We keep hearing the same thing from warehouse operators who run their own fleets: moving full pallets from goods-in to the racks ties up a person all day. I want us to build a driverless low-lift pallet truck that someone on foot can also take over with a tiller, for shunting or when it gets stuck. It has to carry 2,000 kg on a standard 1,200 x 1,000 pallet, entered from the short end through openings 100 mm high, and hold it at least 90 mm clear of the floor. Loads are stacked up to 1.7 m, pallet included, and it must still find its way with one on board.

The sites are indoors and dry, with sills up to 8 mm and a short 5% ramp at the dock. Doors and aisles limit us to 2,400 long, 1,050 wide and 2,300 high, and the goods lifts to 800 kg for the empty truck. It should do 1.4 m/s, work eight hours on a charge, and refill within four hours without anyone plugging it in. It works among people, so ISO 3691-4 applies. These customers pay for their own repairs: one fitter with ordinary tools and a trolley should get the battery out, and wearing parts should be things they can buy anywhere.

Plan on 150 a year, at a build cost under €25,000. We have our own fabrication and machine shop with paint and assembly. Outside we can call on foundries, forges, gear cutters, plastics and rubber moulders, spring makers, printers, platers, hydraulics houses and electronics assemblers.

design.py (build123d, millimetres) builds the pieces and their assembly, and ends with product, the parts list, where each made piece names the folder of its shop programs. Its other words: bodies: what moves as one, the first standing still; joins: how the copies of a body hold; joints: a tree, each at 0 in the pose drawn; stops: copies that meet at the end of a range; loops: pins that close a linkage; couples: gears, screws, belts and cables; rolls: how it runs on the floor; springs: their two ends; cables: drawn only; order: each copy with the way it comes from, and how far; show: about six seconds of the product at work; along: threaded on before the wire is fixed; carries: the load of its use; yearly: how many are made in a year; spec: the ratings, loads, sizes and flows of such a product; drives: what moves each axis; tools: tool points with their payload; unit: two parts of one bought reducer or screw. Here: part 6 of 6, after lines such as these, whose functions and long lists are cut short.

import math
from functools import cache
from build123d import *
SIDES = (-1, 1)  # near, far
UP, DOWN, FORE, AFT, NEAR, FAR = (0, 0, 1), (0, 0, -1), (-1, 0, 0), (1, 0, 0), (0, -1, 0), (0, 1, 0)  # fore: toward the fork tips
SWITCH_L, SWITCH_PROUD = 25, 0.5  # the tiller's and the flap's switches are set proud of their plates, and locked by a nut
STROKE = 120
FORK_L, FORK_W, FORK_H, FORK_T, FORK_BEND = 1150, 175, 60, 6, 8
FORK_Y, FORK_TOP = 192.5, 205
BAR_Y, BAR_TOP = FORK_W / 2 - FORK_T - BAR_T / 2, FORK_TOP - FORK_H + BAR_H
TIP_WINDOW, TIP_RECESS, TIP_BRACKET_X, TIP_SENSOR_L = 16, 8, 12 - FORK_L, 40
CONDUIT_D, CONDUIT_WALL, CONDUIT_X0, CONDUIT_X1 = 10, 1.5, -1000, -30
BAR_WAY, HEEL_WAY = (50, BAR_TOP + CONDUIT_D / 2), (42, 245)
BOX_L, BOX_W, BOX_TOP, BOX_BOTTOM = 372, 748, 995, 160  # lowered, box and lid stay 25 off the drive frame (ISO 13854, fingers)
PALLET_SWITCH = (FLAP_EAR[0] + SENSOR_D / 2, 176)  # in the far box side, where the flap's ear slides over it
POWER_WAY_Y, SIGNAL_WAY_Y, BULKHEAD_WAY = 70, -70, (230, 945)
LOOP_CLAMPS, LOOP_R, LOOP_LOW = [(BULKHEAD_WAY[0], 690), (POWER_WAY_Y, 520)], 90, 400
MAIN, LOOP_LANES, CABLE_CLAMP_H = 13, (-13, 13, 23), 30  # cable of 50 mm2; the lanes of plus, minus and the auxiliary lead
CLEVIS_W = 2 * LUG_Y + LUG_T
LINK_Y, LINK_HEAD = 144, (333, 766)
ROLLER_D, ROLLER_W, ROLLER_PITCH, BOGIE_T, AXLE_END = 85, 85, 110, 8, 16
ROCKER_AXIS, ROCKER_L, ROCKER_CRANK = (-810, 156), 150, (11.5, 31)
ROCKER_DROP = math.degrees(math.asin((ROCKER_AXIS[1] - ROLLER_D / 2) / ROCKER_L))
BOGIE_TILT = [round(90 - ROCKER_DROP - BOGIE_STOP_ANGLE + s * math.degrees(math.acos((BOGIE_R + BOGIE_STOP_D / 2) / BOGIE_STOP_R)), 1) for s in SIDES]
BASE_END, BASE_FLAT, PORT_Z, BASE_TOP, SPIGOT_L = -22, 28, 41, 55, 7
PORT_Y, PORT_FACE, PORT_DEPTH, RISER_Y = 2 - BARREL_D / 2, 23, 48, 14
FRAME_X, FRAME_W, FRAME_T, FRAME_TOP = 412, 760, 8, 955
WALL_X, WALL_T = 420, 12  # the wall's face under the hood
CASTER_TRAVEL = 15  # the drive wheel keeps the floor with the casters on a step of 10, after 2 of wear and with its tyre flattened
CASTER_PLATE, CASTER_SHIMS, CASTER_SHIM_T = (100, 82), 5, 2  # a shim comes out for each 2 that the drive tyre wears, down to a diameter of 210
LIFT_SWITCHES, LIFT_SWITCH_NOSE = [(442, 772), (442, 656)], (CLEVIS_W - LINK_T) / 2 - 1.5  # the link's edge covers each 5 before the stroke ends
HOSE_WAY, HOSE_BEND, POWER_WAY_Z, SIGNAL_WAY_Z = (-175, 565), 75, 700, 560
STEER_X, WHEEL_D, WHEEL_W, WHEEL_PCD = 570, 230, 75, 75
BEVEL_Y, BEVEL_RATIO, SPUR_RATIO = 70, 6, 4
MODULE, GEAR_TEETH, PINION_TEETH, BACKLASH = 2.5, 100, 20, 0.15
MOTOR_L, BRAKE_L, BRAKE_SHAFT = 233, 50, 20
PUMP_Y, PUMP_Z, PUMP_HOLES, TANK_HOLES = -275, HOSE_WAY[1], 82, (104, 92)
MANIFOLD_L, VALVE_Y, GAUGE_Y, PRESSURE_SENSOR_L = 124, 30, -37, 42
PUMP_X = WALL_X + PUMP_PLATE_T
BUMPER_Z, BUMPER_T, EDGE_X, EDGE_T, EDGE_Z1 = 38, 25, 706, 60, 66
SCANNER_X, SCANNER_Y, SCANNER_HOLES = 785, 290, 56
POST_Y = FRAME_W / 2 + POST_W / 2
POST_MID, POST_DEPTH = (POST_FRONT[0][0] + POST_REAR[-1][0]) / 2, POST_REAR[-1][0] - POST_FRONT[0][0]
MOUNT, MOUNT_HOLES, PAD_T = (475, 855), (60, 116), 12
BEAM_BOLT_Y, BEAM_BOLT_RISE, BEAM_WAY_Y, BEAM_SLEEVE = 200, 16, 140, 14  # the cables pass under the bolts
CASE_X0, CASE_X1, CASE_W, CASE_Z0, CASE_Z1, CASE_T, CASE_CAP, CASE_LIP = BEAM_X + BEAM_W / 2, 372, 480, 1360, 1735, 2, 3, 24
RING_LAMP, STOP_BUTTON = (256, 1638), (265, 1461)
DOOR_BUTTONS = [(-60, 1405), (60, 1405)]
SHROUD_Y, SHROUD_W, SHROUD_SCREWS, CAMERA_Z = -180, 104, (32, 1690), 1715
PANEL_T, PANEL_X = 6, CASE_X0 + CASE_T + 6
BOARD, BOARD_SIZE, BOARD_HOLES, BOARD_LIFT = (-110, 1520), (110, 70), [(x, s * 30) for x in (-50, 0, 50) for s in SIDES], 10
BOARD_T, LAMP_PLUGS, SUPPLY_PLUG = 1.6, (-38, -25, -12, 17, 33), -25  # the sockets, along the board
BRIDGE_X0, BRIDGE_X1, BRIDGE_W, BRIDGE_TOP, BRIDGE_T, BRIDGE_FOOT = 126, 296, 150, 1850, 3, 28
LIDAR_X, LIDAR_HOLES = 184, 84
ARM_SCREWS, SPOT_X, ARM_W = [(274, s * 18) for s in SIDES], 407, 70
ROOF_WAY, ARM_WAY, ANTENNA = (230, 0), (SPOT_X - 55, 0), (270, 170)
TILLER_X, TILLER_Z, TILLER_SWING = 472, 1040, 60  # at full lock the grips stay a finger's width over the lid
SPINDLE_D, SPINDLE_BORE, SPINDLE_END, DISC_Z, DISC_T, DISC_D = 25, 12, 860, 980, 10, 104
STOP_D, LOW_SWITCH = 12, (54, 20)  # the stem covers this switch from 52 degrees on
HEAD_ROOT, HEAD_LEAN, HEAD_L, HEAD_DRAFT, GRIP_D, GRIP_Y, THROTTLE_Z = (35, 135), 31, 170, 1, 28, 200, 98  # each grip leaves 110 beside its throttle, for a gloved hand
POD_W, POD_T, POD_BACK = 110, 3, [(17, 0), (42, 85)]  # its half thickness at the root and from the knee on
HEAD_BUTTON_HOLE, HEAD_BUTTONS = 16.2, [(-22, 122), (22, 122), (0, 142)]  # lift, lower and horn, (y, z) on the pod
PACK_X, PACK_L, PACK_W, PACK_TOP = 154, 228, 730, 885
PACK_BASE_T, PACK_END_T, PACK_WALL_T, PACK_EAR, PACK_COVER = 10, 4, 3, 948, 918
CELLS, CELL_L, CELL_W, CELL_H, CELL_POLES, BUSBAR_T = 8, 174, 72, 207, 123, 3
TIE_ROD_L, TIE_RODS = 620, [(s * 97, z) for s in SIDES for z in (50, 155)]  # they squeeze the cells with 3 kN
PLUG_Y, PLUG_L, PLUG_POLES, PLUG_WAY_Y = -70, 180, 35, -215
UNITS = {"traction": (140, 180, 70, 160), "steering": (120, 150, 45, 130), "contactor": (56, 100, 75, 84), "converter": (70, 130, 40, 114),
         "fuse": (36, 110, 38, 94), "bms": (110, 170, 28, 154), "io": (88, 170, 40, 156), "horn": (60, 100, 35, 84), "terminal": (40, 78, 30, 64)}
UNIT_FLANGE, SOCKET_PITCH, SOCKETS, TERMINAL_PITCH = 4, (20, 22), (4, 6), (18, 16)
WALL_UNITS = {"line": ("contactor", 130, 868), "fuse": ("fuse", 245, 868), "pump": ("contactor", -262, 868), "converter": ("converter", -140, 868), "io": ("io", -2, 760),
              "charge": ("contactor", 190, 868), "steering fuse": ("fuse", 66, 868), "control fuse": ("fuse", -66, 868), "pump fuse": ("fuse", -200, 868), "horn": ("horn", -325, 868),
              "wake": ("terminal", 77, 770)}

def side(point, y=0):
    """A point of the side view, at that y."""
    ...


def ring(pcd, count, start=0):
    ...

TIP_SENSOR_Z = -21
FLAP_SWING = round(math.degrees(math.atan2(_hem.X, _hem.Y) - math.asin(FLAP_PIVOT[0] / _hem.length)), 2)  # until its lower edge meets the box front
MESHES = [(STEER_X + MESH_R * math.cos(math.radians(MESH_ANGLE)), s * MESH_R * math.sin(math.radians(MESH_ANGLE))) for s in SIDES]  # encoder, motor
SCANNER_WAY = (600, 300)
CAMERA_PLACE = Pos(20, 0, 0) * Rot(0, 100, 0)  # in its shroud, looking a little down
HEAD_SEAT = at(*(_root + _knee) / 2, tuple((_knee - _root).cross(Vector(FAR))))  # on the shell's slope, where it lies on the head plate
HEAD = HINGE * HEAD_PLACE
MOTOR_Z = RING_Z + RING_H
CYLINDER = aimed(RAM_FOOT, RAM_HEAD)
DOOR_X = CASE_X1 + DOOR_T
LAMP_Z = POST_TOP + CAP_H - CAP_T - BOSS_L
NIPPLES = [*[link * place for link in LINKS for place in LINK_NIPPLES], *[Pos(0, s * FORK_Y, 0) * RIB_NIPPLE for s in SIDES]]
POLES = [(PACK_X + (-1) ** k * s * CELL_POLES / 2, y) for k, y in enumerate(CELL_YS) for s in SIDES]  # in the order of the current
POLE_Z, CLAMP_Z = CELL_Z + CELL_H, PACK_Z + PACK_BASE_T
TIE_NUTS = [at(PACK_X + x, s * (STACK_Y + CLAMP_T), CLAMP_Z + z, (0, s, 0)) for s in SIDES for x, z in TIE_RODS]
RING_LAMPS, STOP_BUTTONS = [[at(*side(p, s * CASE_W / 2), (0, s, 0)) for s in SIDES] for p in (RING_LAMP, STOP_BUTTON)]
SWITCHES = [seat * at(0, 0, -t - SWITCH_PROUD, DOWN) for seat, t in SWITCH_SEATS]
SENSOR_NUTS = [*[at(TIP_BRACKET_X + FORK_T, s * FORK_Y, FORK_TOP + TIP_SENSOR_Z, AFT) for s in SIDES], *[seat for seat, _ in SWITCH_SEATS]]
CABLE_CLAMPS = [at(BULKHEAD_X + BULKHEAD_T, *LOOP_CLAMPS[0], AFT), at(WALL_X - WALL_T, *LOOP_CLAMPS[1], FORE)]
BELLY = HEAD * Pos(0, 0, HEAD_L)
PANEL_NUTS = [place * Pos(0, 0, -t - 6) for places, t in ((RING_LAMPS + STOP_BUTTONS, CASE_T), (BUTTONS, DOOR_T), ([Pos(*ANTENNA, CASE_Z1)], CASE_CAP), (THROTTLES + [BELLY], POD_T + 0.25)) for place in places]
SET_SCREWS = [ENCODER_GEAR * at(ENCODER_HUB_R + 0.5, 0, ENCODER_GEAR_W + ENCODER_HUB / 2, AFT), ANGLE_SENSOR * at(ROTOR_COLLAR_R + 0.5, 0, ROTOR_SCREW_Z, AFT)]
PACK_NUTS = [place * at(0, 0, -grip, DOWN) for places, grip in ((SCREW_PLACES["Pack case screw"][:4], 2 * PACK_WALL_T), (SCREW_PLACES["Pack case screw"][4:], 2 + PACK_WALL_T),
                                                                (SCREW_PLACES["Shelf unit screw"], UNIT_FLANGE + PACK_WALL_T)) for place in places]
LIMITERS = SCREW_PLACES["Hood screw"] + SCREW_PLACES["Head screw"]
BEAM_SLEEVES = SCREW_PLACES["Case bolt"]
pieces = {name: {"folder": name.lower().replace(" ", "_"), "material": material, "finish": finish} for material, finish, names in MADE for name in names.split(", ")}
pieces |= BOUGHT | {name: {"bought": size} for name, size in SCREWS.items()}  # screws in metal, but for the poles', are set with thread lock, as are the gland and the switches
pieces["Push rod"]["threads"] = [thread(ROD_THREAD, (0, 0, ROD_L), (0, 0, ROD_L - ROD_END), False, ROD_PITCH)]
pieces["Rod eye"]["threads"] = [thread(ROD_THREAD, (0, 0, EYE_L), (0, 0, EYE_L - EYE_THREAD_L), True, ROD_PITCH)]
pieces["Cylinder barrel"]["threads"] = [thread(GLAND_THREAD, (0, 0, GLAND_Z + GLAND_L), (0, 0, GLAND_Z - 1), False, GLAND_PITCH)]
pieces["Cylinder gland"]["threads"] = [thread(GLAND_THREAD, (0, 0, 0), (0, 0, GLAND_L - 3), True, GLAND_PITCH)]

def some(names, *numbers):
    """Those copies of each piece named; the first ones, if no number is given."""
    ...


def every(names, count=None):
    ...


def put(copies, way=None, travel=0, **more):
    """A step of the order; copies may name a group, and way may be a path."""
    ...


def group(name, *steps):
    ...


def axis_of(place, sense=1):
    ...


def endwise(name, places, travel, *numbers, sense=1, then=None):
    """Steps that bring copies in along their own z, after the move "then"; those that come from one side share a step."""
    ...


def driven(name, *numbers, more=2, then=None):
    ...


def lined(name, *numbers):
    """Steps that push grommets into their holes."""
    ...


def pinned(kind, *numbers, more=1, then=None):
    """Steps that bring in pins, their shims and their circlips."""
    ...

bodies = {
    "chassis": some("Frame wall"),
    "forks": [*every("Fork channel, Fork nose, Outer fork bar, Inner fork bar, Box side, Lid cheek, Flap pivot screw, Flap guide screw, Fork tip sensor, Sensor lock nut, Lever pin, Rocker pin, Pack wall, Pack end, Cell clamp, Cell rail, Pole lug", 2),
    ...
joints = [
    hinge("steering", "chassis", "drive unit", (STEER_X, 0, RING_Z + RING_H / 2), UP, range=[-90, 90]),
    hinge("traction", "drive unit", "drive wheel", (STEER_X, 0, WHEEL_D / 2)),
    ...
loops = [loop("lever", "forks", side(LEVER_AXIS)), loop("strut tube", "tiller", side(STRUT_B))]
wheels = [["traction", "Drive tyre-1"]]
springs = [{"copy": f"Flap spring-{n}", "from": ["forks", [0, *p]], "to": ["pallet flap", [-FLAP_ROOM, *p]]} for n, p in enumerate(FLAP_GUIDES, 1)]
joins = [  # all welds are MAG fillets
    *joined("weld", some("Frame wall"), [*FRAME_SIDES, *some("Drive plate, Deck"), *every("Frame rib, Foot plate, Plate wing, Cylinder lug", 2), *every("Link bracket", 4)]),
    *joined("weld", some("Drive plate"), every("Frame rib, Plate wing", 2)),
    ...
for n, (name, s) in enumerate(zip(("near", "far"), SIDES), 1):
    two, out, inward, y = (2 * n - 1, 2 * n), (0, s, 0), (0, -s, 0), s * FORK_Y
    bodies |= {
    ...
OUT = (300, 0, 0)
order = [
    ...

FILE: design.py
    group("control box", put(some("Control box shell")), put(every("Door nut", 4), FORE, 10), put(some("Control box floor"), DOWN, 20), put(some("Control box roof"), UP, 20),
          put(every("Roof nut", 4), DOWN, 10)),

    group("control panel", put(some("Control panel")), put(some("Navigation computer, Rail"), AFT, 20), *driven("Computer screw"), *driven("Panel screw"),
          put(some("Safety controller, Network switch"), AFT, 20), put(every("Board pillar", len(BOARD_HOLES)), AFT, 10), put(some("Output board"), AFT, 20), *driven("Board screw")),
    group("camera", put(some("Camera shroud")), put(some("Camera"), axis_of(CAMERA_PLACE), 50), *driven("Camera screw")),
    group("door", put(some("Control box door")), put(some("Screen"), AFT, 45), *driven("Screen screw"), put(some("Start button, Key switch"), AFT, 45), put(some("Panel nut", 5, 6), FORE, 35),
          put("camera", AFT, 20), *driven("Shroud screw"), *lined("Lead grommet", 4)),
    group("lamp arm", put(some("Lamp arm")), put(some("Roof nut", 5, 6), DOWN, 70), put(some("Spot lamp"), UP, 20), put(some("Spot lamp nut"), DOWN, 70), *lined("Lead grommet", 3)),
    group("sensor head", put(some("Lidar bridge")), put(some("Navigation lidar, Navigation lidar window"), UP, 20), *driven("Lidar screw"), put("lamp arm", AFT, 60), *driven("Bridge screw", 5, 6)),
    group("pack shelf", put(some("Pack shelf")), *endwise("Pack nut", PACK_NUTS, 32, 1, 2, 3, 4, *range(9, 15)), put(some("Battery management unit, Fuse, Contactor"), UP, 20), *driven("Shelf unit screw")),
    group("pack cover", put(some("Pack cover")), put(some("Battery plug"), UP, 20), *driven("Plug screw"), *lined("Pack grommet")),
    group("cell stack", put(some("Cell clamp", 1)), *[put(some(name, n), FAR, 20) for n in range(1, CELLS + 1) for name in ("Cell separator", "Cell")], put(some("Cell separator", CELLS + 1), FAR, 20),
          put(some("Cell clamp", 2), FAR, 20), put(every("Tie rod", 4), FAR, TIE_ROD_L), *endwise("Tie nut", TIE_NUTS, 12)),
    group("battery", put(some("Pack base")), put(some("Pack wall", 1), FORE, 20), put(some("Pack wall", 2), AFT, 20), put(some("Pack end", 1), NEAR, 20), put(some("Pack end", 2), FAR, 20),
          put(some("Pack handle"), FAR, 20), *endwise("Pack nut", PACK_NUTS, 8, 5, 6, 7, 8), put(some("Cell liner"), UP, 660), put("cell stack", UP, 660),
          put(every("Clamp washer", 4), UP, 660), *driven("Clamp screw"),
          put(every("Cell rail", 2), UP, 480), *driven("Cell rail screw"),
          put([*every("Busbar", CELLS - 1), *every("Pole lug", 2)], UP, 460), put(every("Pole washer", len(POLES)), UP, 460), *driven("Pole screw"),
          put("pack shelf", UP, 350), *driven("Pack case screw", 1, 2, 3, 4),
          put("pack cover", UP, 100), *driven("Pack case screw", 5, 6, 7, 8)),
    group("lid", put(some("Lid")), put(every("Lid cheek", 2), DOWN, 130)),
    group("bumper", put(some("Bumper bar")), put(some("Edge rail"), AFT, 220), *driven("Edge rail screw"), put(some("Safety edge"), AFT, 260)),
    group("power unit", put(some("Pump and motor")), put(some("Oil tank"), DOWN, 20), *driven("Tank screw"), put(some("Pressure sensor"), AFT, 15), put(some("Pump plate"), FORE, 20), *driven("Pump screw")),
    group("steering encoder", put(some("Encoder holder")), put(some("Steering encoder, Steering encoder shaft"), UP, 90), *driven("Encoder flange screw")),
    group("heat plate", put(some("Heat plate")), put(some("Traction controller, Steering controller"), AFT, 20), *driven("Controller screw")),
    put("drive frame"), *lined("Loom grommet", 1, 2, 3, 4), *lined("Wall grommet", 1, 2), *lined("Power grommet", 1),
    put(some("Collar bush", 9, 11), NEAR, 15), put(some("Collar bush", 10, 12), FAR, 15),
    *endwise("Grease nipple", NIPPLES, 10, 5, 6),
    put("drive module", DOWN, 400), *driven("Ring screw"),
    put(some("Traction motor stator, Traction motor rotor"), [(0, 0, 90), (300, 0, 0)]), *driven("Motor screw", more=310, then=OUT),
    put(some("Traction brake, Traction brake disc"), [(0, 0, 75), (300, 0, 0)]), *driven("Brake screw", more=30, then=OUT),
    put(some("Traction encoder, Traction encoder wheel"), [(0, 0, 25), (300, 0, 0)]), *driven("Encoder screw", 1, 2),
    put(some("Steering motor, Steering motor shaft"), [(0, 0, 90), (0, 110, 0), (300, 0, 0)]), *driven("Gearhead screw", more=200, then=(0, 130, 0)),
    put(some("Steering pinion"), [(0, 0, -60), (-200, 0, 0)]), put(some("Pinion washer"), DOWN, 10), *driven("Pinion screw"),
    put("steering encoder", [(0, 0, 90), (0, -110, 0), (300, 0, 0)]), *driven("Steering encoder screw", more=60, then=(0, -130, 0)),
    put(some("Encoder gear"), DOWN, 330), *endwise("Encoder set screw", SET_SCREWS, 12, 1),
    *[put(some("Caster shim", 2 * k + 1, 2 * k + 2), DOWN, 160) for k in range(CASTER_SHIMS)],
    *[put([*some("Caster plate, Caster yoke, Caster axle, Caster wheel", n), *some("Caster spring", 2 * n - 1, 2 * n)], DOWN, 160) for n in (1, 2)], *driven("Caster screw", then=(450, 0, 0)),
    put("power unit", AFT, 350), *driven("Pump plate screw"), put(every("Lift switch", 2), FAR, 25),
    put("cylinder", FORE, 100), *pinned("link", 9), *endwise("Cable clamp", CABLE_CLAMPS, 110, 2), *driven("Cable clamp screw", 2),
    put("fork unit", FORE, 350), put(some("Side shim", 1, 2), DOWN, 60), put(some("Side shim", 3, 4, 5, 6), AFT, 60),
    *pinned("link", 3, 4, more=130), *pinned("link", 7), *pinned("link", 8), *pinned("link", 10, then=(0, 0, 260)),
    put("heat plate", AFT, 320), *driven("Heat plate screw"),
    put(some("Charging block, Charging pilot") + every("Charging contact", 2), FAR, 20), *driven("Charger screw"),
    put("tiller", UP, 80), *driven("Housing screw"), put("tiller foot", UP, 120), put(some("Spindle circlip"), DOWN, 30), put(some("Tiller angle sensor, Tiller angle rotor"), DOWN, 40),
    *driven("Encoder screw", 3, 4), *endwise("Encoder set screw", SET_SCREWS, 12, 2),
    *endwise("Tiller switch", SWITCHES[:2], 12, sense=-1), *endwise("Sensor lock nut", SENSOR_NUTS, SWITCH_L, 3, 4), *lined("Switch grommet"),
    put("tiller arm", AFT, 100), put(some("Side shim", 7, 8), UP, 60), *pinned("link", 11), put(every("Strut clip", 2), AFT, 50), put(some("Strut foot pin"), NEAR, 70),
    put(some("Strut shim", 1), FAR, 6), put(some("Strut circlip", 1), FAR, 6), put("battery", FAR, 780), *driven("Pack screw"), put(some("Box prop"), UP, 200), *driven("Prop screw"), put("lid", UP, 130), *driven("Lid screw"),
    put("mast", UP, 300), *driven("Mast screw"), *lined("Post grommet"),
    put([*some("Contactor", 2, 3, 4), *some("Converter, Traction fuse, Steering fuse, Pump fuse, Control fuse, Horn, Wake terminal block")], AFT, 320), put(some("Safety input module"), AFT, 320), *driven("Wall unit screw"),
    put(some("Battery isolator"), [(0, 0, -35), OUT]), *driven("Isolator screw"), put(some("Isolator knob"), UP, 15),
    put("control box", AFT, 100), put("control panel", AFT, 240), *endwise("Beam sleeve", BEAM_SLEEVES, 40), *driven("Case bolt"), put(every("Case nut", 4), AFT, 20),
    *lined("Wall grommet", 3, 4), *lined("Loom grommet", 5),
    *endwise("Ring lamp", RING_LAMPS, 45), *endwise("Stop button", STOP_BUTTONS, 45), put(some("Antenna"), UP, 30), *endwise("Panel nut", PANEL_NUTS, 36, 1, 2, 3, 4, sense=-1), put(some("Panel nut", 7), DOWN, 22),
    put("sensor head", UP, 30), *driven("Bridge screw", 1, 2, 3, 4), put("door", AFT, 50), *driven("Door screw"),
    put("near lamp", UP, 30), put("far lamp", UP, 30), *driven("Cap screw"),
    put(some("Safety scanner, Safety scanner window", 1), DOWN, 160), put(some("Safety scanner, Safety scanner window", 2), DOWN, 160), *driven("Scanner screw"),
    put("bumper", DOWN, 80), *driven("Bumper screw"),
    put(some("Hood"), AFT, 220), *endwise("Screw sleeve", LIMITERS, 6, 1, 2, 3, 4), *driven("Hood screw"),
    put(every("Cowl pillar", 4), UP, 15), put(some("Bumper cowl"), AFT, 420), put(every("Cowl sleeve", 4), UP, 7), *driven("Cowl screw"),
]


def cable(d, *route, finish="black rubber", bend=0):
    """A cable along corner points, bent to a point's fourth value, to that radius or to 3.5 diameters; a body's name among them says on what the next points lie."""
    stops, radii = [], []
    for item in route:
        if isinstance(item, str):
            body = item
        else:
            stops.append((body, Vector(item[:3])))
            radii.append(item[3] if len(item) > 3 else bend or 3.5 * d)
    legs = [b[1] - a[1] for a, b in zip(stops, stops[1:])]
    through = [(*stops[0], legs[0])]
    for k, (a, b) in enumerate(zip(legs, legs[1:]), 1):
        body, p = stops[k]
        back = min(radii[k] * math.tan(math.radians(a.get_angle(b)) / 2), a.length * (0.49 if k > 1 else 0.95), b.length * (0.49 if k < len(legs) - 1 else 0.95))
        through += [(body, p - a.normalized() * back, a), (body, p + b.normalized() * back, b)] if back > 1 else [(body, p, a)]
    through.append((*stops[-1], legs[-1]))
    return {"d": d, "finish": finish, "through": [[body, [round(v, 1) for v in p], [round(v, 3) for v in way.normalized()]] for body, p, way in through]}


def up_the_post(s, dx=0):
    """From the hole in the side plate, through post and lower beam, into the control box; dx lays a lead beside another."""
    y, x = s * (POST_Y + 6), MOUNT[0] + dx
    return [(x, s * 340, MOUNT[1]), (x, y, MOUNT[1]), (x, y, 1049), (POST_MID + dx, y, 1266), (127 + dx, y, 1340), (127 + dx, y, 1406), (127 + dx, s * (BEAM_WAY_Y + dx), 1406)]


def to_the_module(column, row):
    """Into that socket of the input module: from below to its three lower rows, from above to the others."""
    (_, y, z), face = WALL_UNITS["io"], WALL_X + UNITS["io"][2]
    y, z = y + (column - (SOCKETS[0] - 1) / 2) * SOCKET_PITCH[0], z + (row - (SOCKETS[1] - 1) / 2) * SOCKET_PITCH[1]
    x = face + 22 + 7 * min(row, SOCKETS[1] - 1 - row)
    return [(x, y, z + (45 if row > 2 else -45)), (x, y, z), (face, y, z)]


def to_the_block(column, row, reach=32):
    """Into that way of the wake terminal block."""
    (_, y, z), face = WALL_UNITS["wake"], WALL_X + UNITS["terminal"][2]
    return [(face + x, y + (column - 0.5) * TERMINAL_PITCH[0], z + (row - 1) * TERMINAL_PITCH[1]) for x in (reach, 0)]


def over_the_lift(x, lane, dy, dz):
    """From the battery's plug at x through the bulkhead, both clamps and the loop between them, to the frame wall; dy and dz place it in the grommets."""
    (x0, y0, z0), (x1, y1, z1) = [tuple((place * Pos(lane, 0, CABLE_CLAMP_H / 2)).position) for place in CABLE_CLAMPS]
    y, z = BULKHEAD_WAY[0] + dy, BULKHEAD_WAY[1] + dz
    return ["forks", (x, PLUG_Y1, PLUG_Z), (x, y, z), (x0 + 54, y, z, 3.5 * MAIN), (x0, y0, z0 + 60, LOOP_R), (x0, y0, z0 - 15),
            "chassis", (x0, y0, LOOP_LOW, LOOP_R), (x1, y1, LOOP_LOW, LOOP_R), (x1, y1, z1 + 50, LOOP_R), (x1 - 64, POWER_WAY_Y + dy, POWER_WAY_Z + dz, 3.5 * MAIN)]


def into_the_frame(k):
    """Lead k of the fork frame: up the bulkhead, through its slack loop and the wall, to the input module."""
    y = SIGNAL_WAY_Y + 7 * k
    return [(305, y, 272), (305, y, 730), (345, y, 730), "chassis", (345, y, SIGNAL_WAY_Z), (475, y, SIGNAL_WAY_Z), *to_the_module(0, k + 1)]


def from_below(s, dx, socket):
    """Up through foot plate and drive plate, and round the motor to the input module."""
    x, y = SCANNER_WAY[0] + dx, s * SCANNER_WAY[1]
    return [(x, y, 126), (x, y, 220), (x, y - s * 30, 300), (x, y - s * 30, 402 + dx), (565, s * 105, 402 + dx), (475, s * 55, 402 + dx), (475, s * (25 + dx), 480), *to_the_module(*socket)]


def down_the_spindle(x, y, socket):
    """Out of the tiller's spindle, in which it twists, to the input module."""
    return [*[(TILLER_X + x, y, SPINDLE_END + rise) for rise in (90, 45, 0)], "chassis", (TILLER_X + x, y, SPINDLE_END - 18), *to_the_module(*socket)]


def to_the_board(place, edge=-1):
    """Into the socket at that place along the board's lower or upper edge."""
    return [(PANEL_X + BOARD_LIFT + 4, BOARD[0] + place, BOARD[1] + edge * (BOARD_SIZE[1] / 2 + reach)) for reach in (28, -1)]


RED = "red rubber"
PLUS, BUS, MINUS = (495, 130, 847), (495, 130, 889), (500, 250, 527)  # the line contactor's studs, and the traction controller's minus stud
PLUG_X0, PLUG_X1, PLUG_Y0, PLUG_Y1, PLUG_Z = PACK_X - PLUG_POLES / 2, PACK_X + PLUG_POLES / 2, PLUG_Y - PLUG_L / 2, PLUG_Y + PLUG_L / 2, PACK_COVER + 17
LUG_END = POLES[-1][1] + 26
EDGE_LEAD = from_below(1, 5, (2, 1))
# Supply rails, with the currents on the battery's side: 313 A for seconds if all peak together, under 100 A for long
#   25.6 V, 50 mm2: cells > pack fuse 250 A > pack contactor and BMS, 350 A > plug 350 A > isolator 350 A > line contactor 350 A
#     fuse 200 A > traction controller, 190 A peak > three phases of 35 mm2, 250 A peak > traction motor; it reads the traction encoder's first output
#     fuse 50 A > steering controller, 30 A peak (60 A in the phases) > steering motor and its encoder
#     fuse 100 A > pump contactor > pump motor, 85 A
#     ahead of the line contactor: charging contacts, 100 A > charge contactor; fuse 15 A > converter, 8 A
#     the dock's pilot contact closes the charge contactor and wakes the BMS, so the contacts are dead until docked and a flat truck charges
#     every return ends on the traction controller's minus stud; the frame carries no current
#   24 V isolated, 8 A: converter > near post > safety controller, computer, switch, screen, lidar and output board
#     output board, 1 A > ring lamps, signal lamps and spot lamp; computer (USB) > camera
#   24 V, 4 A, and CAN: safety controller > far post > input module
#     safe inputs: scanners, safety edge, both tiller switches, speed and direction from the traction encoder's second output, steering encoder
#     other inputs: throttles, belly, lift, lower and horn buttons, tiller angle, lift, pallet, tip and pressure sensors, BMS, pilot
#     safe outputs, switched on both poles: brake coil (1 A), line and pump contactors, lowering valve, safe torque off of both controllers; and the horn
#   25.6 V, 0.1 A, always on: BMS, ahead of the pack contactor > plug > wake terminal block > far post > key > block > plug > the BMS's wake input
#     the pilot joins that line at the block, each through a diode; the BMS's bus passes the block to the input module
# Steering motor, signal and 24 V leads are multicore and carry their own return; each is drawn as one cable
# Key off stops the converter, so all goes dead, and the BMS then opens the pack contactor and sleeps; the key's other contact or the pilot wakes it.
# In manual, the truck brakes with the tiller upright or pulled right down.
# The safety controller picks the scanners' fields by speed, direction and steering angle, and trips above 0.2 m/s where they are muted.
# A trip or either stop button opens both its channels: torque off, the line contactor drops, and the module cuts the brake's coil, which has no other feed.
# The pump stops above 120 bar; the rated load needs up to 112, with friction.
cables = [
    # in the battery
    cable(MAIN, "forks", (92.5, LUG_END, POLE_Z + 22), (92.5, LUG_END, 800), (177.5, 50, 800), (177.5, 50, 678), finish=RED),
    cable(MAIN, "forks", (130.5, 50, 678), (130.5, 50, 765), (133, 150, 765), (133, 150, 715), finish=RED),
    cable(MAIN, "forks", (175, 150, 715), (175, 150, 850), (PLUG_X1, PLUG_WAY_Y, 850), (PLUG_X1, PLUG_WAY_Y, PLUG_Z), (PLUG_X1, PLUG_Y0, PLUG_Z), finish=RED),
    cable(MAIN, "forks", (92.5, -LUG_END, POLE_Z + 22), (92.5, -LUG_END, 750), (192.5, -130, 750), (192.5, -130, 668)),
    cable(MAIN, "forks", (115.5, -130, 668), (115.5, -130, 780), (PLUG_X0, PLUG_WAY_Y, 840), (PLUG_X0, PLUG_WAY_Y, PLUG_Z), (PLUG_X0, PLUG_Y0, PLUG_Z)),
    cable(5, "forks", (200, -183, 650), (200, -275, 650), (200, -275, 555), (POLES[1][0], POLES[2][1] - 20, 555), (POLES[1][0], POLES[2][1] - 20, POLE_Z + BUSBAR_T)),  # cell taps and thermistors
    cable(4, "forks", (154, -77, 650), (154, -35, 650), (154, 0, 695), (154, 124, 695)),  # coil of the pack contactor
    cable(4, "forks", (154, -130, 658), (154, -130, 800), (154, PLUG_WAY_Y, 860), (154, PLUG_WAY_Y, PLUG_Z), (154, PLUG_Y0, PLUG_Z)),  # bus and wake line, to the plug's auxiliary contacts
    # wake circuit
    cable(4, *over_the_lift(PACK_X, LOOP_LANES[2], 4, 12), (482, POWER_WAY_Y + 4, POWER_WAY_Z + 12), *to_the_block(0, 0)),
    cable(4, "chassis", (DOOR_X - 36, DOOR_BUTTONS[1][0] + 5, DOOR_BUTTONS[1][1]), (312, DOOR_BUTTONS[1][0] + 5, 1406), (300, BEAM_WAY_Y + 8, 1406), *up_the_post(1, 8)[::-1],
          (498, 300, 815), (498, 100, 812), *to_the_block(1, 1, 46)),  # from the key
    cable(4, "chassis", (440, 178, 834), (440, 178, 802), (482, 120, 802), *to_the_block(1, 2)),  # from the pilot, at the charge contactor's coil
    cable(4, "chassis", *to_the_block(0, 1, 46)[::-1], *to_the_module(3, 2)[1:]),  # the BMS's bus
    cable(4, "chassis", *to_the_block(0, 2)[::-1], *to_the_module(3, 5)[1:]),  # docked
    # power
    cable(MAIN, *over_the_lift(PLUG_X1, LOOP_LANES[0], -8, -3), (552, 62, 697), (552, 62, 803), (563, 331, 803), (563, 331, 890), (520, 331, 890), finish=RED),
    cable(MAIN, "chassis", (520, 299, 890), (565, 299, 890), (548, 130, 847), PLUS, finish=RED),
    cable(MAIN, *over_the_lift(PLUG_X0, LOOP_LANES[1], 8, -3), (465, 78, 697), (465, 78, 612), (550, 250, 612), (550, 250, 527), MINUS),
    cable(MAIN, "chassis", BUS, (542, 130, 889), (542, 245, 891.5), (458, 245, 891.5), finish=RED),
    cable(MAIN, "chassis", (458, 245, 844.5), (580, 245, 844.5), (570, 222, 527), (500, 222, 527), finish=RED),
    cable(11, "chassis", BUS, (545, 130, 889), (545, -200, 891.5), (458, -200, 891.5), finish=RED),
    cable(11, "chassis", (458, -200, 844.5), (540, -200, 844.5), (540, -262, 889), (495, -262, 889), finish=RED),
    cable(11, "chassis", (495, -262, 847), (590, -262, 847), (605, -257, 725), (562, -257, 725), finish=RED),
    cable(11, "chassis", (562, -293, 725), (615, -293, 725), (615, -293, 420), (680, 0, 420), (590, 250, 480), (560, 250, 527), MINUS),
    cable(9, "chassis", (520, FRAME_W / 2, 486), (520, 340, 486), (545, 335, 560), (535, 335, 780), (535, 190, 889), (495, 190, 889), finish=RED),
    cable(9, "chassis", (495, 190, 847), (530, 190, 847), (530, 130, 847), PLUS, finish=RED),
    cable(9, "chassis", (520, FRAME_W / 2, 474), (530, 330, 474), (560, 250, 527), MINUS),
    cable(4, "chassis", (510, FRAME_W / 2, 480), (510, 352, 480), (530, 352, 560), (490, 300, 796), (450, 200, 796), (450, 200, 834)),  # pilot to the charge contactor's coil
    cable(7, "chassis", BUS, (522, 130, 889), (522, 66, 891.5), (458, 66, 891.5), finish=RED),
    cable(7, "chassis", (458, 66, 844.5), (505, 66, 844.5), (522, 110, 812), (522, 278, 812), (515, 278, 712.5), (475, 278, 712.5), finish=RED),
    cable(7, "chassis", (465, 250, 712.5), (530, 250, 712.5), (530, 250, 527), MINUS),
    cable(5, "chassis", PLUS, (530, 130, 847), (530, -66, 844.5), (458, -66, 844.5), finish=RED),
    cable(5, "chassis", (458, -66, 891.5), (490, -66, 891.5), (490, -140, 896.5), (460, -140, 896.5), finish=RED),
    cable(5, "chassis", (450, -160, 868), (537, -160, 868), (537, 250, 825), (537, 250, 527), MINUS),
    # motors, brake and encoders
    *[cable(11, "chassis", (500, 278 + 28 * k, 447), (596, 278 + 28 * k, 447), (596, 270 + 13 * k, 825 + 12 * k), (STEER_X + x, y, 825 + 12 * k), (STEER_X + x, y, 745),
            "drive unit", (646, 16 * k, 660), (646, 16 * k, 582), finish="orange rubber") for k, (x, y) in zip((-1, 0, 1), ring(14, 3, 240))],
    cable(7, "chassis", (500, 334, 447), (575, 334, 447), (575, 310, 790), (STEER_X - 25, 0, 790), "drive unit", (STEER_X - 20, 0, 720), (STEER_X - 20, 0, 667)),
    cable(5, "chassis", *to_the_module(1, 5)[:0:-1], (500, -24, 820), (STEER_X - 15, -15, 820), "drive unit", (STEER_X - 15, -15, 720), (STEER_X - 15, -15, 667), finish="yellow rubber"),  # safe speed
    cable(5, "chassis", *to_the_module(2, 5)[:0:-1], (500, 19, 820), (STEER_X - 15, 15, 820), "drive unit", (STEER_X - 15, 15, 710), (STEER_X - 25, 43, 675),
          (STEER_X - 25, 43, MOTOR_Z + MOTOR_L + BRAKE_L), finish="yellow rubber"),  # the brake's coil
    cable(10, "chassis", (475, 278, 647.5), (525, 278, 647.5), (555, 200, 500), (523.6, 161.8, 500), finish="orange rubber"),
    cable(5, "chassis", (*MESHES[0], 390), (*MESHES[0], 450), (465, -30, 500), *to_the_module(1, 0)),
    # what the input module reads and switches
    cable(6, "chassis", (450, 210, 490), (450, 190, 490), (436, 150, 490), (436, 70, 490), *to_the_module(3, 0)),
    cable(6, "chassis", (450, 278, 559), (450, 278, 578), (450, 250, 604), (450, 250, 623)),
    *[cable(6, "chassis", (SCANNER_X - 48, s * SCANNER_Y, 126), *from_below(s, -4, socket)) for s, socket in zip(SIDES, ((1, 1), (2, 0)))],
    # the safety edge's lead is tied down on the bumper bar, under the scanners' plane, and rises in line with the caster
    cable(4, "chassis", *[(x, y, BUMPER_Z + BUMPER_T + 2) for x, y in ((EDGE_X, 407), (EDGE_LEAD[0][0], 392), EDGE_LEAD[0][:2])], *EDGE_LEAD),
    *[cable(4, "chassis", (x, -LINK_Y + CLEVIS_W / 2 + 14, z), (x, y, z), *to_the_module(*socket)) for (x, z), y, socket in zip(LIFT_SWITCHES, (-70, -30), ((0, 3), (2, 2)))],
    cable(5, "chassis", (PUMP_X + 172, PUMP_Y + VALVE_Y, PUMP_Z), (630, PUMP_Y + VALVE_Y, PUMP_Z), (630, -200, 620), (480, -100, 620), *to_the_module(1, 2)),
    cable(4, "chassis", *[(x, PUMP_Y + GAUGE_Y, PUMP_Z) for x in (PUMP_X + MANIFOLD_L + PRESSURE_SENSOR_L, 634)], (642, -200, 610), (462, -85, 610), (462, 10, 640), *to_the_module(3, 1)),
    cable(4, "chassis", (470, 104, 868), (470, 88, 868), *to_the_module(3, 4)),
    cable(4, "chassis", (450, -246, 834), (450, -246, 796), (470, -80, 796), *to_the_module(0, 4)[1:]),
    cable(4, "chassis", (436, -305, 834), (436, -305, 803), (475, -100, 803), (482, -60, 815), *to_the_module(0, 5)[1:]),
    *[cable(4, "forks", *[(x, s * (FORK_Y - y), z) for x, y, z in (
        (TIP_RECESS + TIP_SENSOR_L - FORK_L, 0, FORK_TOP + TIP_SENSOR_Z), (-1084, 0, FORK_TOP + TIP_SENSOR_Z), (-1068, 52, 191), (CONDUIT_X0 - 16, BAR_Y, BAR_WAY[1]), (CONDUIT_X1 + 8, BAR_Y, BAR_WAY[1]),
        (0, 55, BAR_WAY[1]), (BAR_WAY[0], 55, BAR_WAY[1]), (BAR_WAY[0], 100, BAR_WAY[1]), (BAR_WAY[0], 100, 272), (235, 100, 272))], (270, SIGNAL_WAY_Y + 7 * s, 272), *into_the_frame(s)) for s in SIDES],
    cable(3, "forks", side(PALLET_SWITCH, BOX_W / 2 + SWITCH_PROUD - SWITCH_L), side(PALLET_SWITCH, 325), side(HEEL_WAY, 325), side(HEEL_WAY, SIGNAL_WAY_Y), (100, SIGNAL_WAY_Y, 272), *into_the_frame(0)),
    cable(6, "tiller", *[tuple(place.position) for place in (BELLY * Pos(0, 0, -22), *[HEAD * HEAD_SEAT * Pos(0, 0, z) for z in (-32, 28)])], (TILLER_X - 21, 0, TILLER_Z + 160),
          (TILLER_X - 21, 0, TILLER_Z + 30), "tiller foot", (TILLER_X - 21, 0, TILLER_Z - 12), (TILLER_X + 1, 0, TILLER_Z - 34), *down_the_spindle(1, 0, (2, 3))),
    # the throttles and buttons join the tiller's lead at the belly button's terminals
    *[cable(3, "tiller", *[tuple((HEAD * Pos(*p)).position) for p in ((0, s * 33, THROTTLE_Z), (0, s * 8, THROTTLE_Z), (0, s * 5, HEAD_L - 22))]) for s in SIDES],
    *[cable(2, "tiller", *[tuple((HEAD * Pos(*p)).position) for p in ((20 - POD_BACK[1][0], y, z), (-14, y, z), (-8, y / 5, HEAD_L - 22))]) for y, z in HEAD_BUTTONS],
    cable(3, "tiller foot", (420, -1.5, 1064), (404, -1.5, 1064), (404, -1.5, 1008), (TILLER_X - 3.5, -1.5, 1008), *down_the_spindle(-3.5, -1.5, (1, 3))),
    cable(3, "tiller foot", *[(TILLER_X + LOW_SWITCH[0], y, TILLER_Z + LOW_SWITCH[1]) for y in (CLEVIS_W / 2 + 14, 58)], (404, 58, 1035), (404, 1.5, 1008), (TILLER_X - 3.5, 1.5, 1008),
          *down_the_spindle(-3.5, 1.5, (1, 4))),
    cable(4, "chassis", (TILLER_X + 24, 0, 880), (TILLER_X + 42, 0, 880), (TILLER_X + 42, 8, 793), to_the_module(2, 4)[-1]),
    # mast
    cable(10, "chassis", (460, -140, 839.5), (515, -140, 839.5), (520, -235, 795), (505, -300, 830), *up_the_post(-1), (250, -BEAM_WAY_Y, 1406), (250, -140, 1592), finish="grey rubber"),
    cable(4, "chassis", (445, -107, 868), (445, -93, 868), (480, -93, 868), (525, -140, 825), (528, -235, 805), (512, -300, 840), *up_the_post(-1, 8), (290, -BEAM_WAY_Y - 8, 1406),
          (300, DOOR_BUTTONS[1][0], 1395), (DOOR_X - 36, DOOR_BUTTONS[1][0], DOOR_BUTTONS[1][1] - 5)),  # the key's lead to the converter's enable and the BMS's wake line
    cable(10, "chassis", to_the_module(3, 3)[-1], (520, 28, 771), (520, 105, 798), (505, 335, 798), *up_the_post(1), (235, BEAM_WAY_Y, 1406), (255, -110, 1440), (255, -110, 1592), finish="grey rubber"),
    *[cable(4, "chassis", (POST_MID + 12, s * POST_Y, LAMP_Z - 45), (POST_MID + 12, s * POST_Y, 1640), (130, s * POST_Y, 1500), (130, s * POST_Y, 1416), (130, s * BEAM_WAY_Y, 1416),
            (205, s * BEAM_WAY_Y, 1416), (205, BOARD[0] + x, 1450), *to_the_board(x)) for s, x in zip(SIDES, LAMP_PLUGS)],
    *[cable(4, "chassis", (*side(RING_LAMP, s * 204),), (*side(RING_LAMP, s * 182),), (295, s * 182, 1450), (215, BOARD[0] + x, 1450), *to_the_board(x)) for s, x in zip(SIDES, LAMP_PLUGS[2:])],
    *[cable(5, "chassis", side(STOP_BUTTON, s * 204), side(STOP_BUTTON, s * 170), (305, s * 150, 1560), (305, -125 + 10 * s, 1630), (277, -125 + 10 * s, 1630), finish="yellow rubber") for s in SIDES],
    *[cable(4, "chassis", (DOOR_X - 36, y, z), (315, y, z), (315, -125 + y / 6, 1650), (277, -125 + y / 6, 1650)) for y, z in DOOR_BUTTONS],

    cable(6, "chassis", (PANEL_X + BOARD_LIFT + 4, BOARD[0] + SUPPLY_PLUG, 1592), to_the_board(SUPPLY_PLUG, 1)[1]),
    cable(6, "chassis", (200, -69, 1592), (200, -69, 1565), (195, -20, 1565), (195, 18, 1565), finish="blue rubber"),
    cable(5, "chassis", (230, -100, 1592), (230, -100, 1560), (235, -69, 1560), (230, -69, 1592), finish="blue rubber"),
    cable(6, "chassis", (185, -100, 1592), (205, -100, 1530), (195, 18, 1530)),
    cable(6, "chassis", (DOOR_X - 36, 60, 1560), (290, 60, 1560), (290, 60, 1645), (195, 60, 1645), (195, 60, 1612)),
    cable(5, "chassis", (DOOR_X + 20, SHROUD_Y, CAMERA_Z), (325, SHROUD_Y, CAMERA_Z), (300, 90, 1700), (195, 90, 1680), (195, 90, 1612)),
    cable(4, "chassis", (*ANTENNA, CASE_Z1 - 22), (*ANTENNA, 1675), (195, 130, 1660), (195, 130, 1612)),
    cable(7, "chassis", (LIDAR_X, 0, BRIDGE_TOP), (LIDAR_X, 0, 1810), (ROOF_WAY[0] - 4, 0, 1770), (ROOF_WAY[0] - 4, 0, 1665), (226, -54, 1665), finish="blue rubber"),
    cable(4, "chassis", (SPOT_X - 15, 0, 1866), (*ARM_WAY, 1866), (*ARM_WAY, 1820), (ROOF_WAY[0] + 6, 0, 1780), (ROOF_WAY[0] + 6, 0, 1450), *to_the_board(LAMP_PLUGS[4])),
    cable(14, "barrel", tuple((CYLINDER * Pos(0, PORT_Y - 22, PORT_Z)).position), "chassis", (342, HOSE_WAY[0], 386), (342, *HOSE_WAY), (PUMP_X + 64, *HOSE_WAY), bend=HOSE_BEND),
]


def lowered(drop):
    """A move of the forks to that depth, with the bogies flat on the floor."""
    swing = math.degrees(math.asin((ROCKER_AXIS[1] - drop - ROLLER_D / 2) / ROCKER_L)) - ROCKER_DROP
    return {"move": {"lift": -drop, "near bogie": round(swing, 1), "far bogie": round(swing, 1)}, "seconds": 0.3, "steady": True}


product = {
    "name": "Autonomous pallet truck forklift 2 t",
    "yearly": 150,
    "pieces": pieces,
    "bodies": bodies,
    "joins": joins,
    "joints": joints,
    "loops": loops,
    "stops": [
        {"joint": "lift", "at": 0, "between": ["Ram-1", "Cylinder gland-1"]},
        {"joint": "lift", "at": -STROKE, "between": ["Ram-1", "Cylinder base-1"]},
        {"joint": "tiller", "at": 0, "between": ["Tiller stem-1", "Yoke pad-1"]},
        {"joint": "tiller", "at": TILLER_SWING, "between": ["Tiller stem-1", "Strut foot pin-1"]},
        {"joint": "tiller swivel", "at": -90, "between": ["Swivel peg-1", "Swivel stop-1"]},
        {"joint": "tiller swivel", "at": 90, "between": ["Swivel peg-1", "Swivel stop-2"]},
        *[{"joint": f"{name} bogie", "at": end, "between": [f"Bogie plate-{n}", f"Bogie stop-{n}"]} for name, n in (("near", 1), ("far", 3)) for end in BOGIE_TILT],
        *[{"joint": f"{name} caster axle", "at": end, "between": [f"Caster axle-{n}", f"Caster yoke-{n}"]} for name, n in (("near", 1), ("far", 2)) for end in (0, CASTER_TRAVEL)],
        {"joint": "pallet flap", "at": 0, "between": ["Pallet flap-1", "Flap guide screw-1"]},
        {"joint": "pallet flap", "at": FLAP_SWING, "between": ["Pallet flap-1", "Box front-1"]},
    ],
    "springs": springs,
    "couples": [
        {"follows": "bevel shaft", "drive": "traction", "ratio": BEVEL_RATIO, "between": ["Gearbox bevel shaft-1", "Gearbox output-1"], "unit": True},
        {"follows": "traction rotor", "drive": "bevel shaft", "ratio": -SPUR_RATIO, "between": ["Gearbox input-1", "Gearbox bevel shaft-1"], "unit": True},
        {"follows": "steering pinion", "drive": "steering", "ratio": -GEAR_TEETH / PINION_TEETH, "between": ["Steering pinion-1", "Steering gear-1"]},
        {"follows": "encoder gear", "drive": "steering", "ratio": -GEAR_TEETH / PINION_TEETH, "between": ["Encoder gear-1", "Steering gear-1"]},
    ],
    "rolls": {"along": [1, 0, 0], "wheels": wheels},
    "drives": [
        {"joint": "traction", "by": ["Traction motor stator-1", "Traction motor rotor-1"], "rated": 100, "peak": 280, "speed": 800, "brake": True},
        {"joint": "steering", "by": ["Steering motor-1", "Steering motor shaft-1"], "rated": 180, "peak": 360, "speed": 80},
        {"joint": "lift", "by": ["Cylinder barrel-1", "Ram-1"], "rated": 30000, "peak": 33000, "speed": 36, "brake": True},
    ],
    "tools": [{"on": "Fork channel-1", "at": [-600, -FORK_Y + FORK_W / 2 - 20, FORK_TOP], "payload_kg": 2000}],  # both forks share the load
    "carries": [{"on": every("Fork channel", 2), "newtons": 19620}],
    "cables": cables,
    "order": order,
    "show": [
        *[lowered(k * STROKE / 4) for k in (1, 2, 3, 4)],
        {"move": {"roll": -600}, "seconds": 1.2},
        *[lowered(k * STROKE / 4) for k in (3, 2, 1, 0)],
        {"move": {"roll": 0}, "seconds": 1.2},
        {"move": {"steering": 60, "tiller swivel": 60, "tiller": 45}, "seconds": 0.8},
        {"move": {"steering": 0, "tiller swivel": 0, "tiller": 0}, "seconds": 0.8},
    ],
    "spec": {"size": [2117, 928, 2045], "grams": 650000, "volts": 25.6, "watts": 700, "run_hours": 8, "loads": [{"in": "Cylinder barrel-1", "bar": 140}]},
}
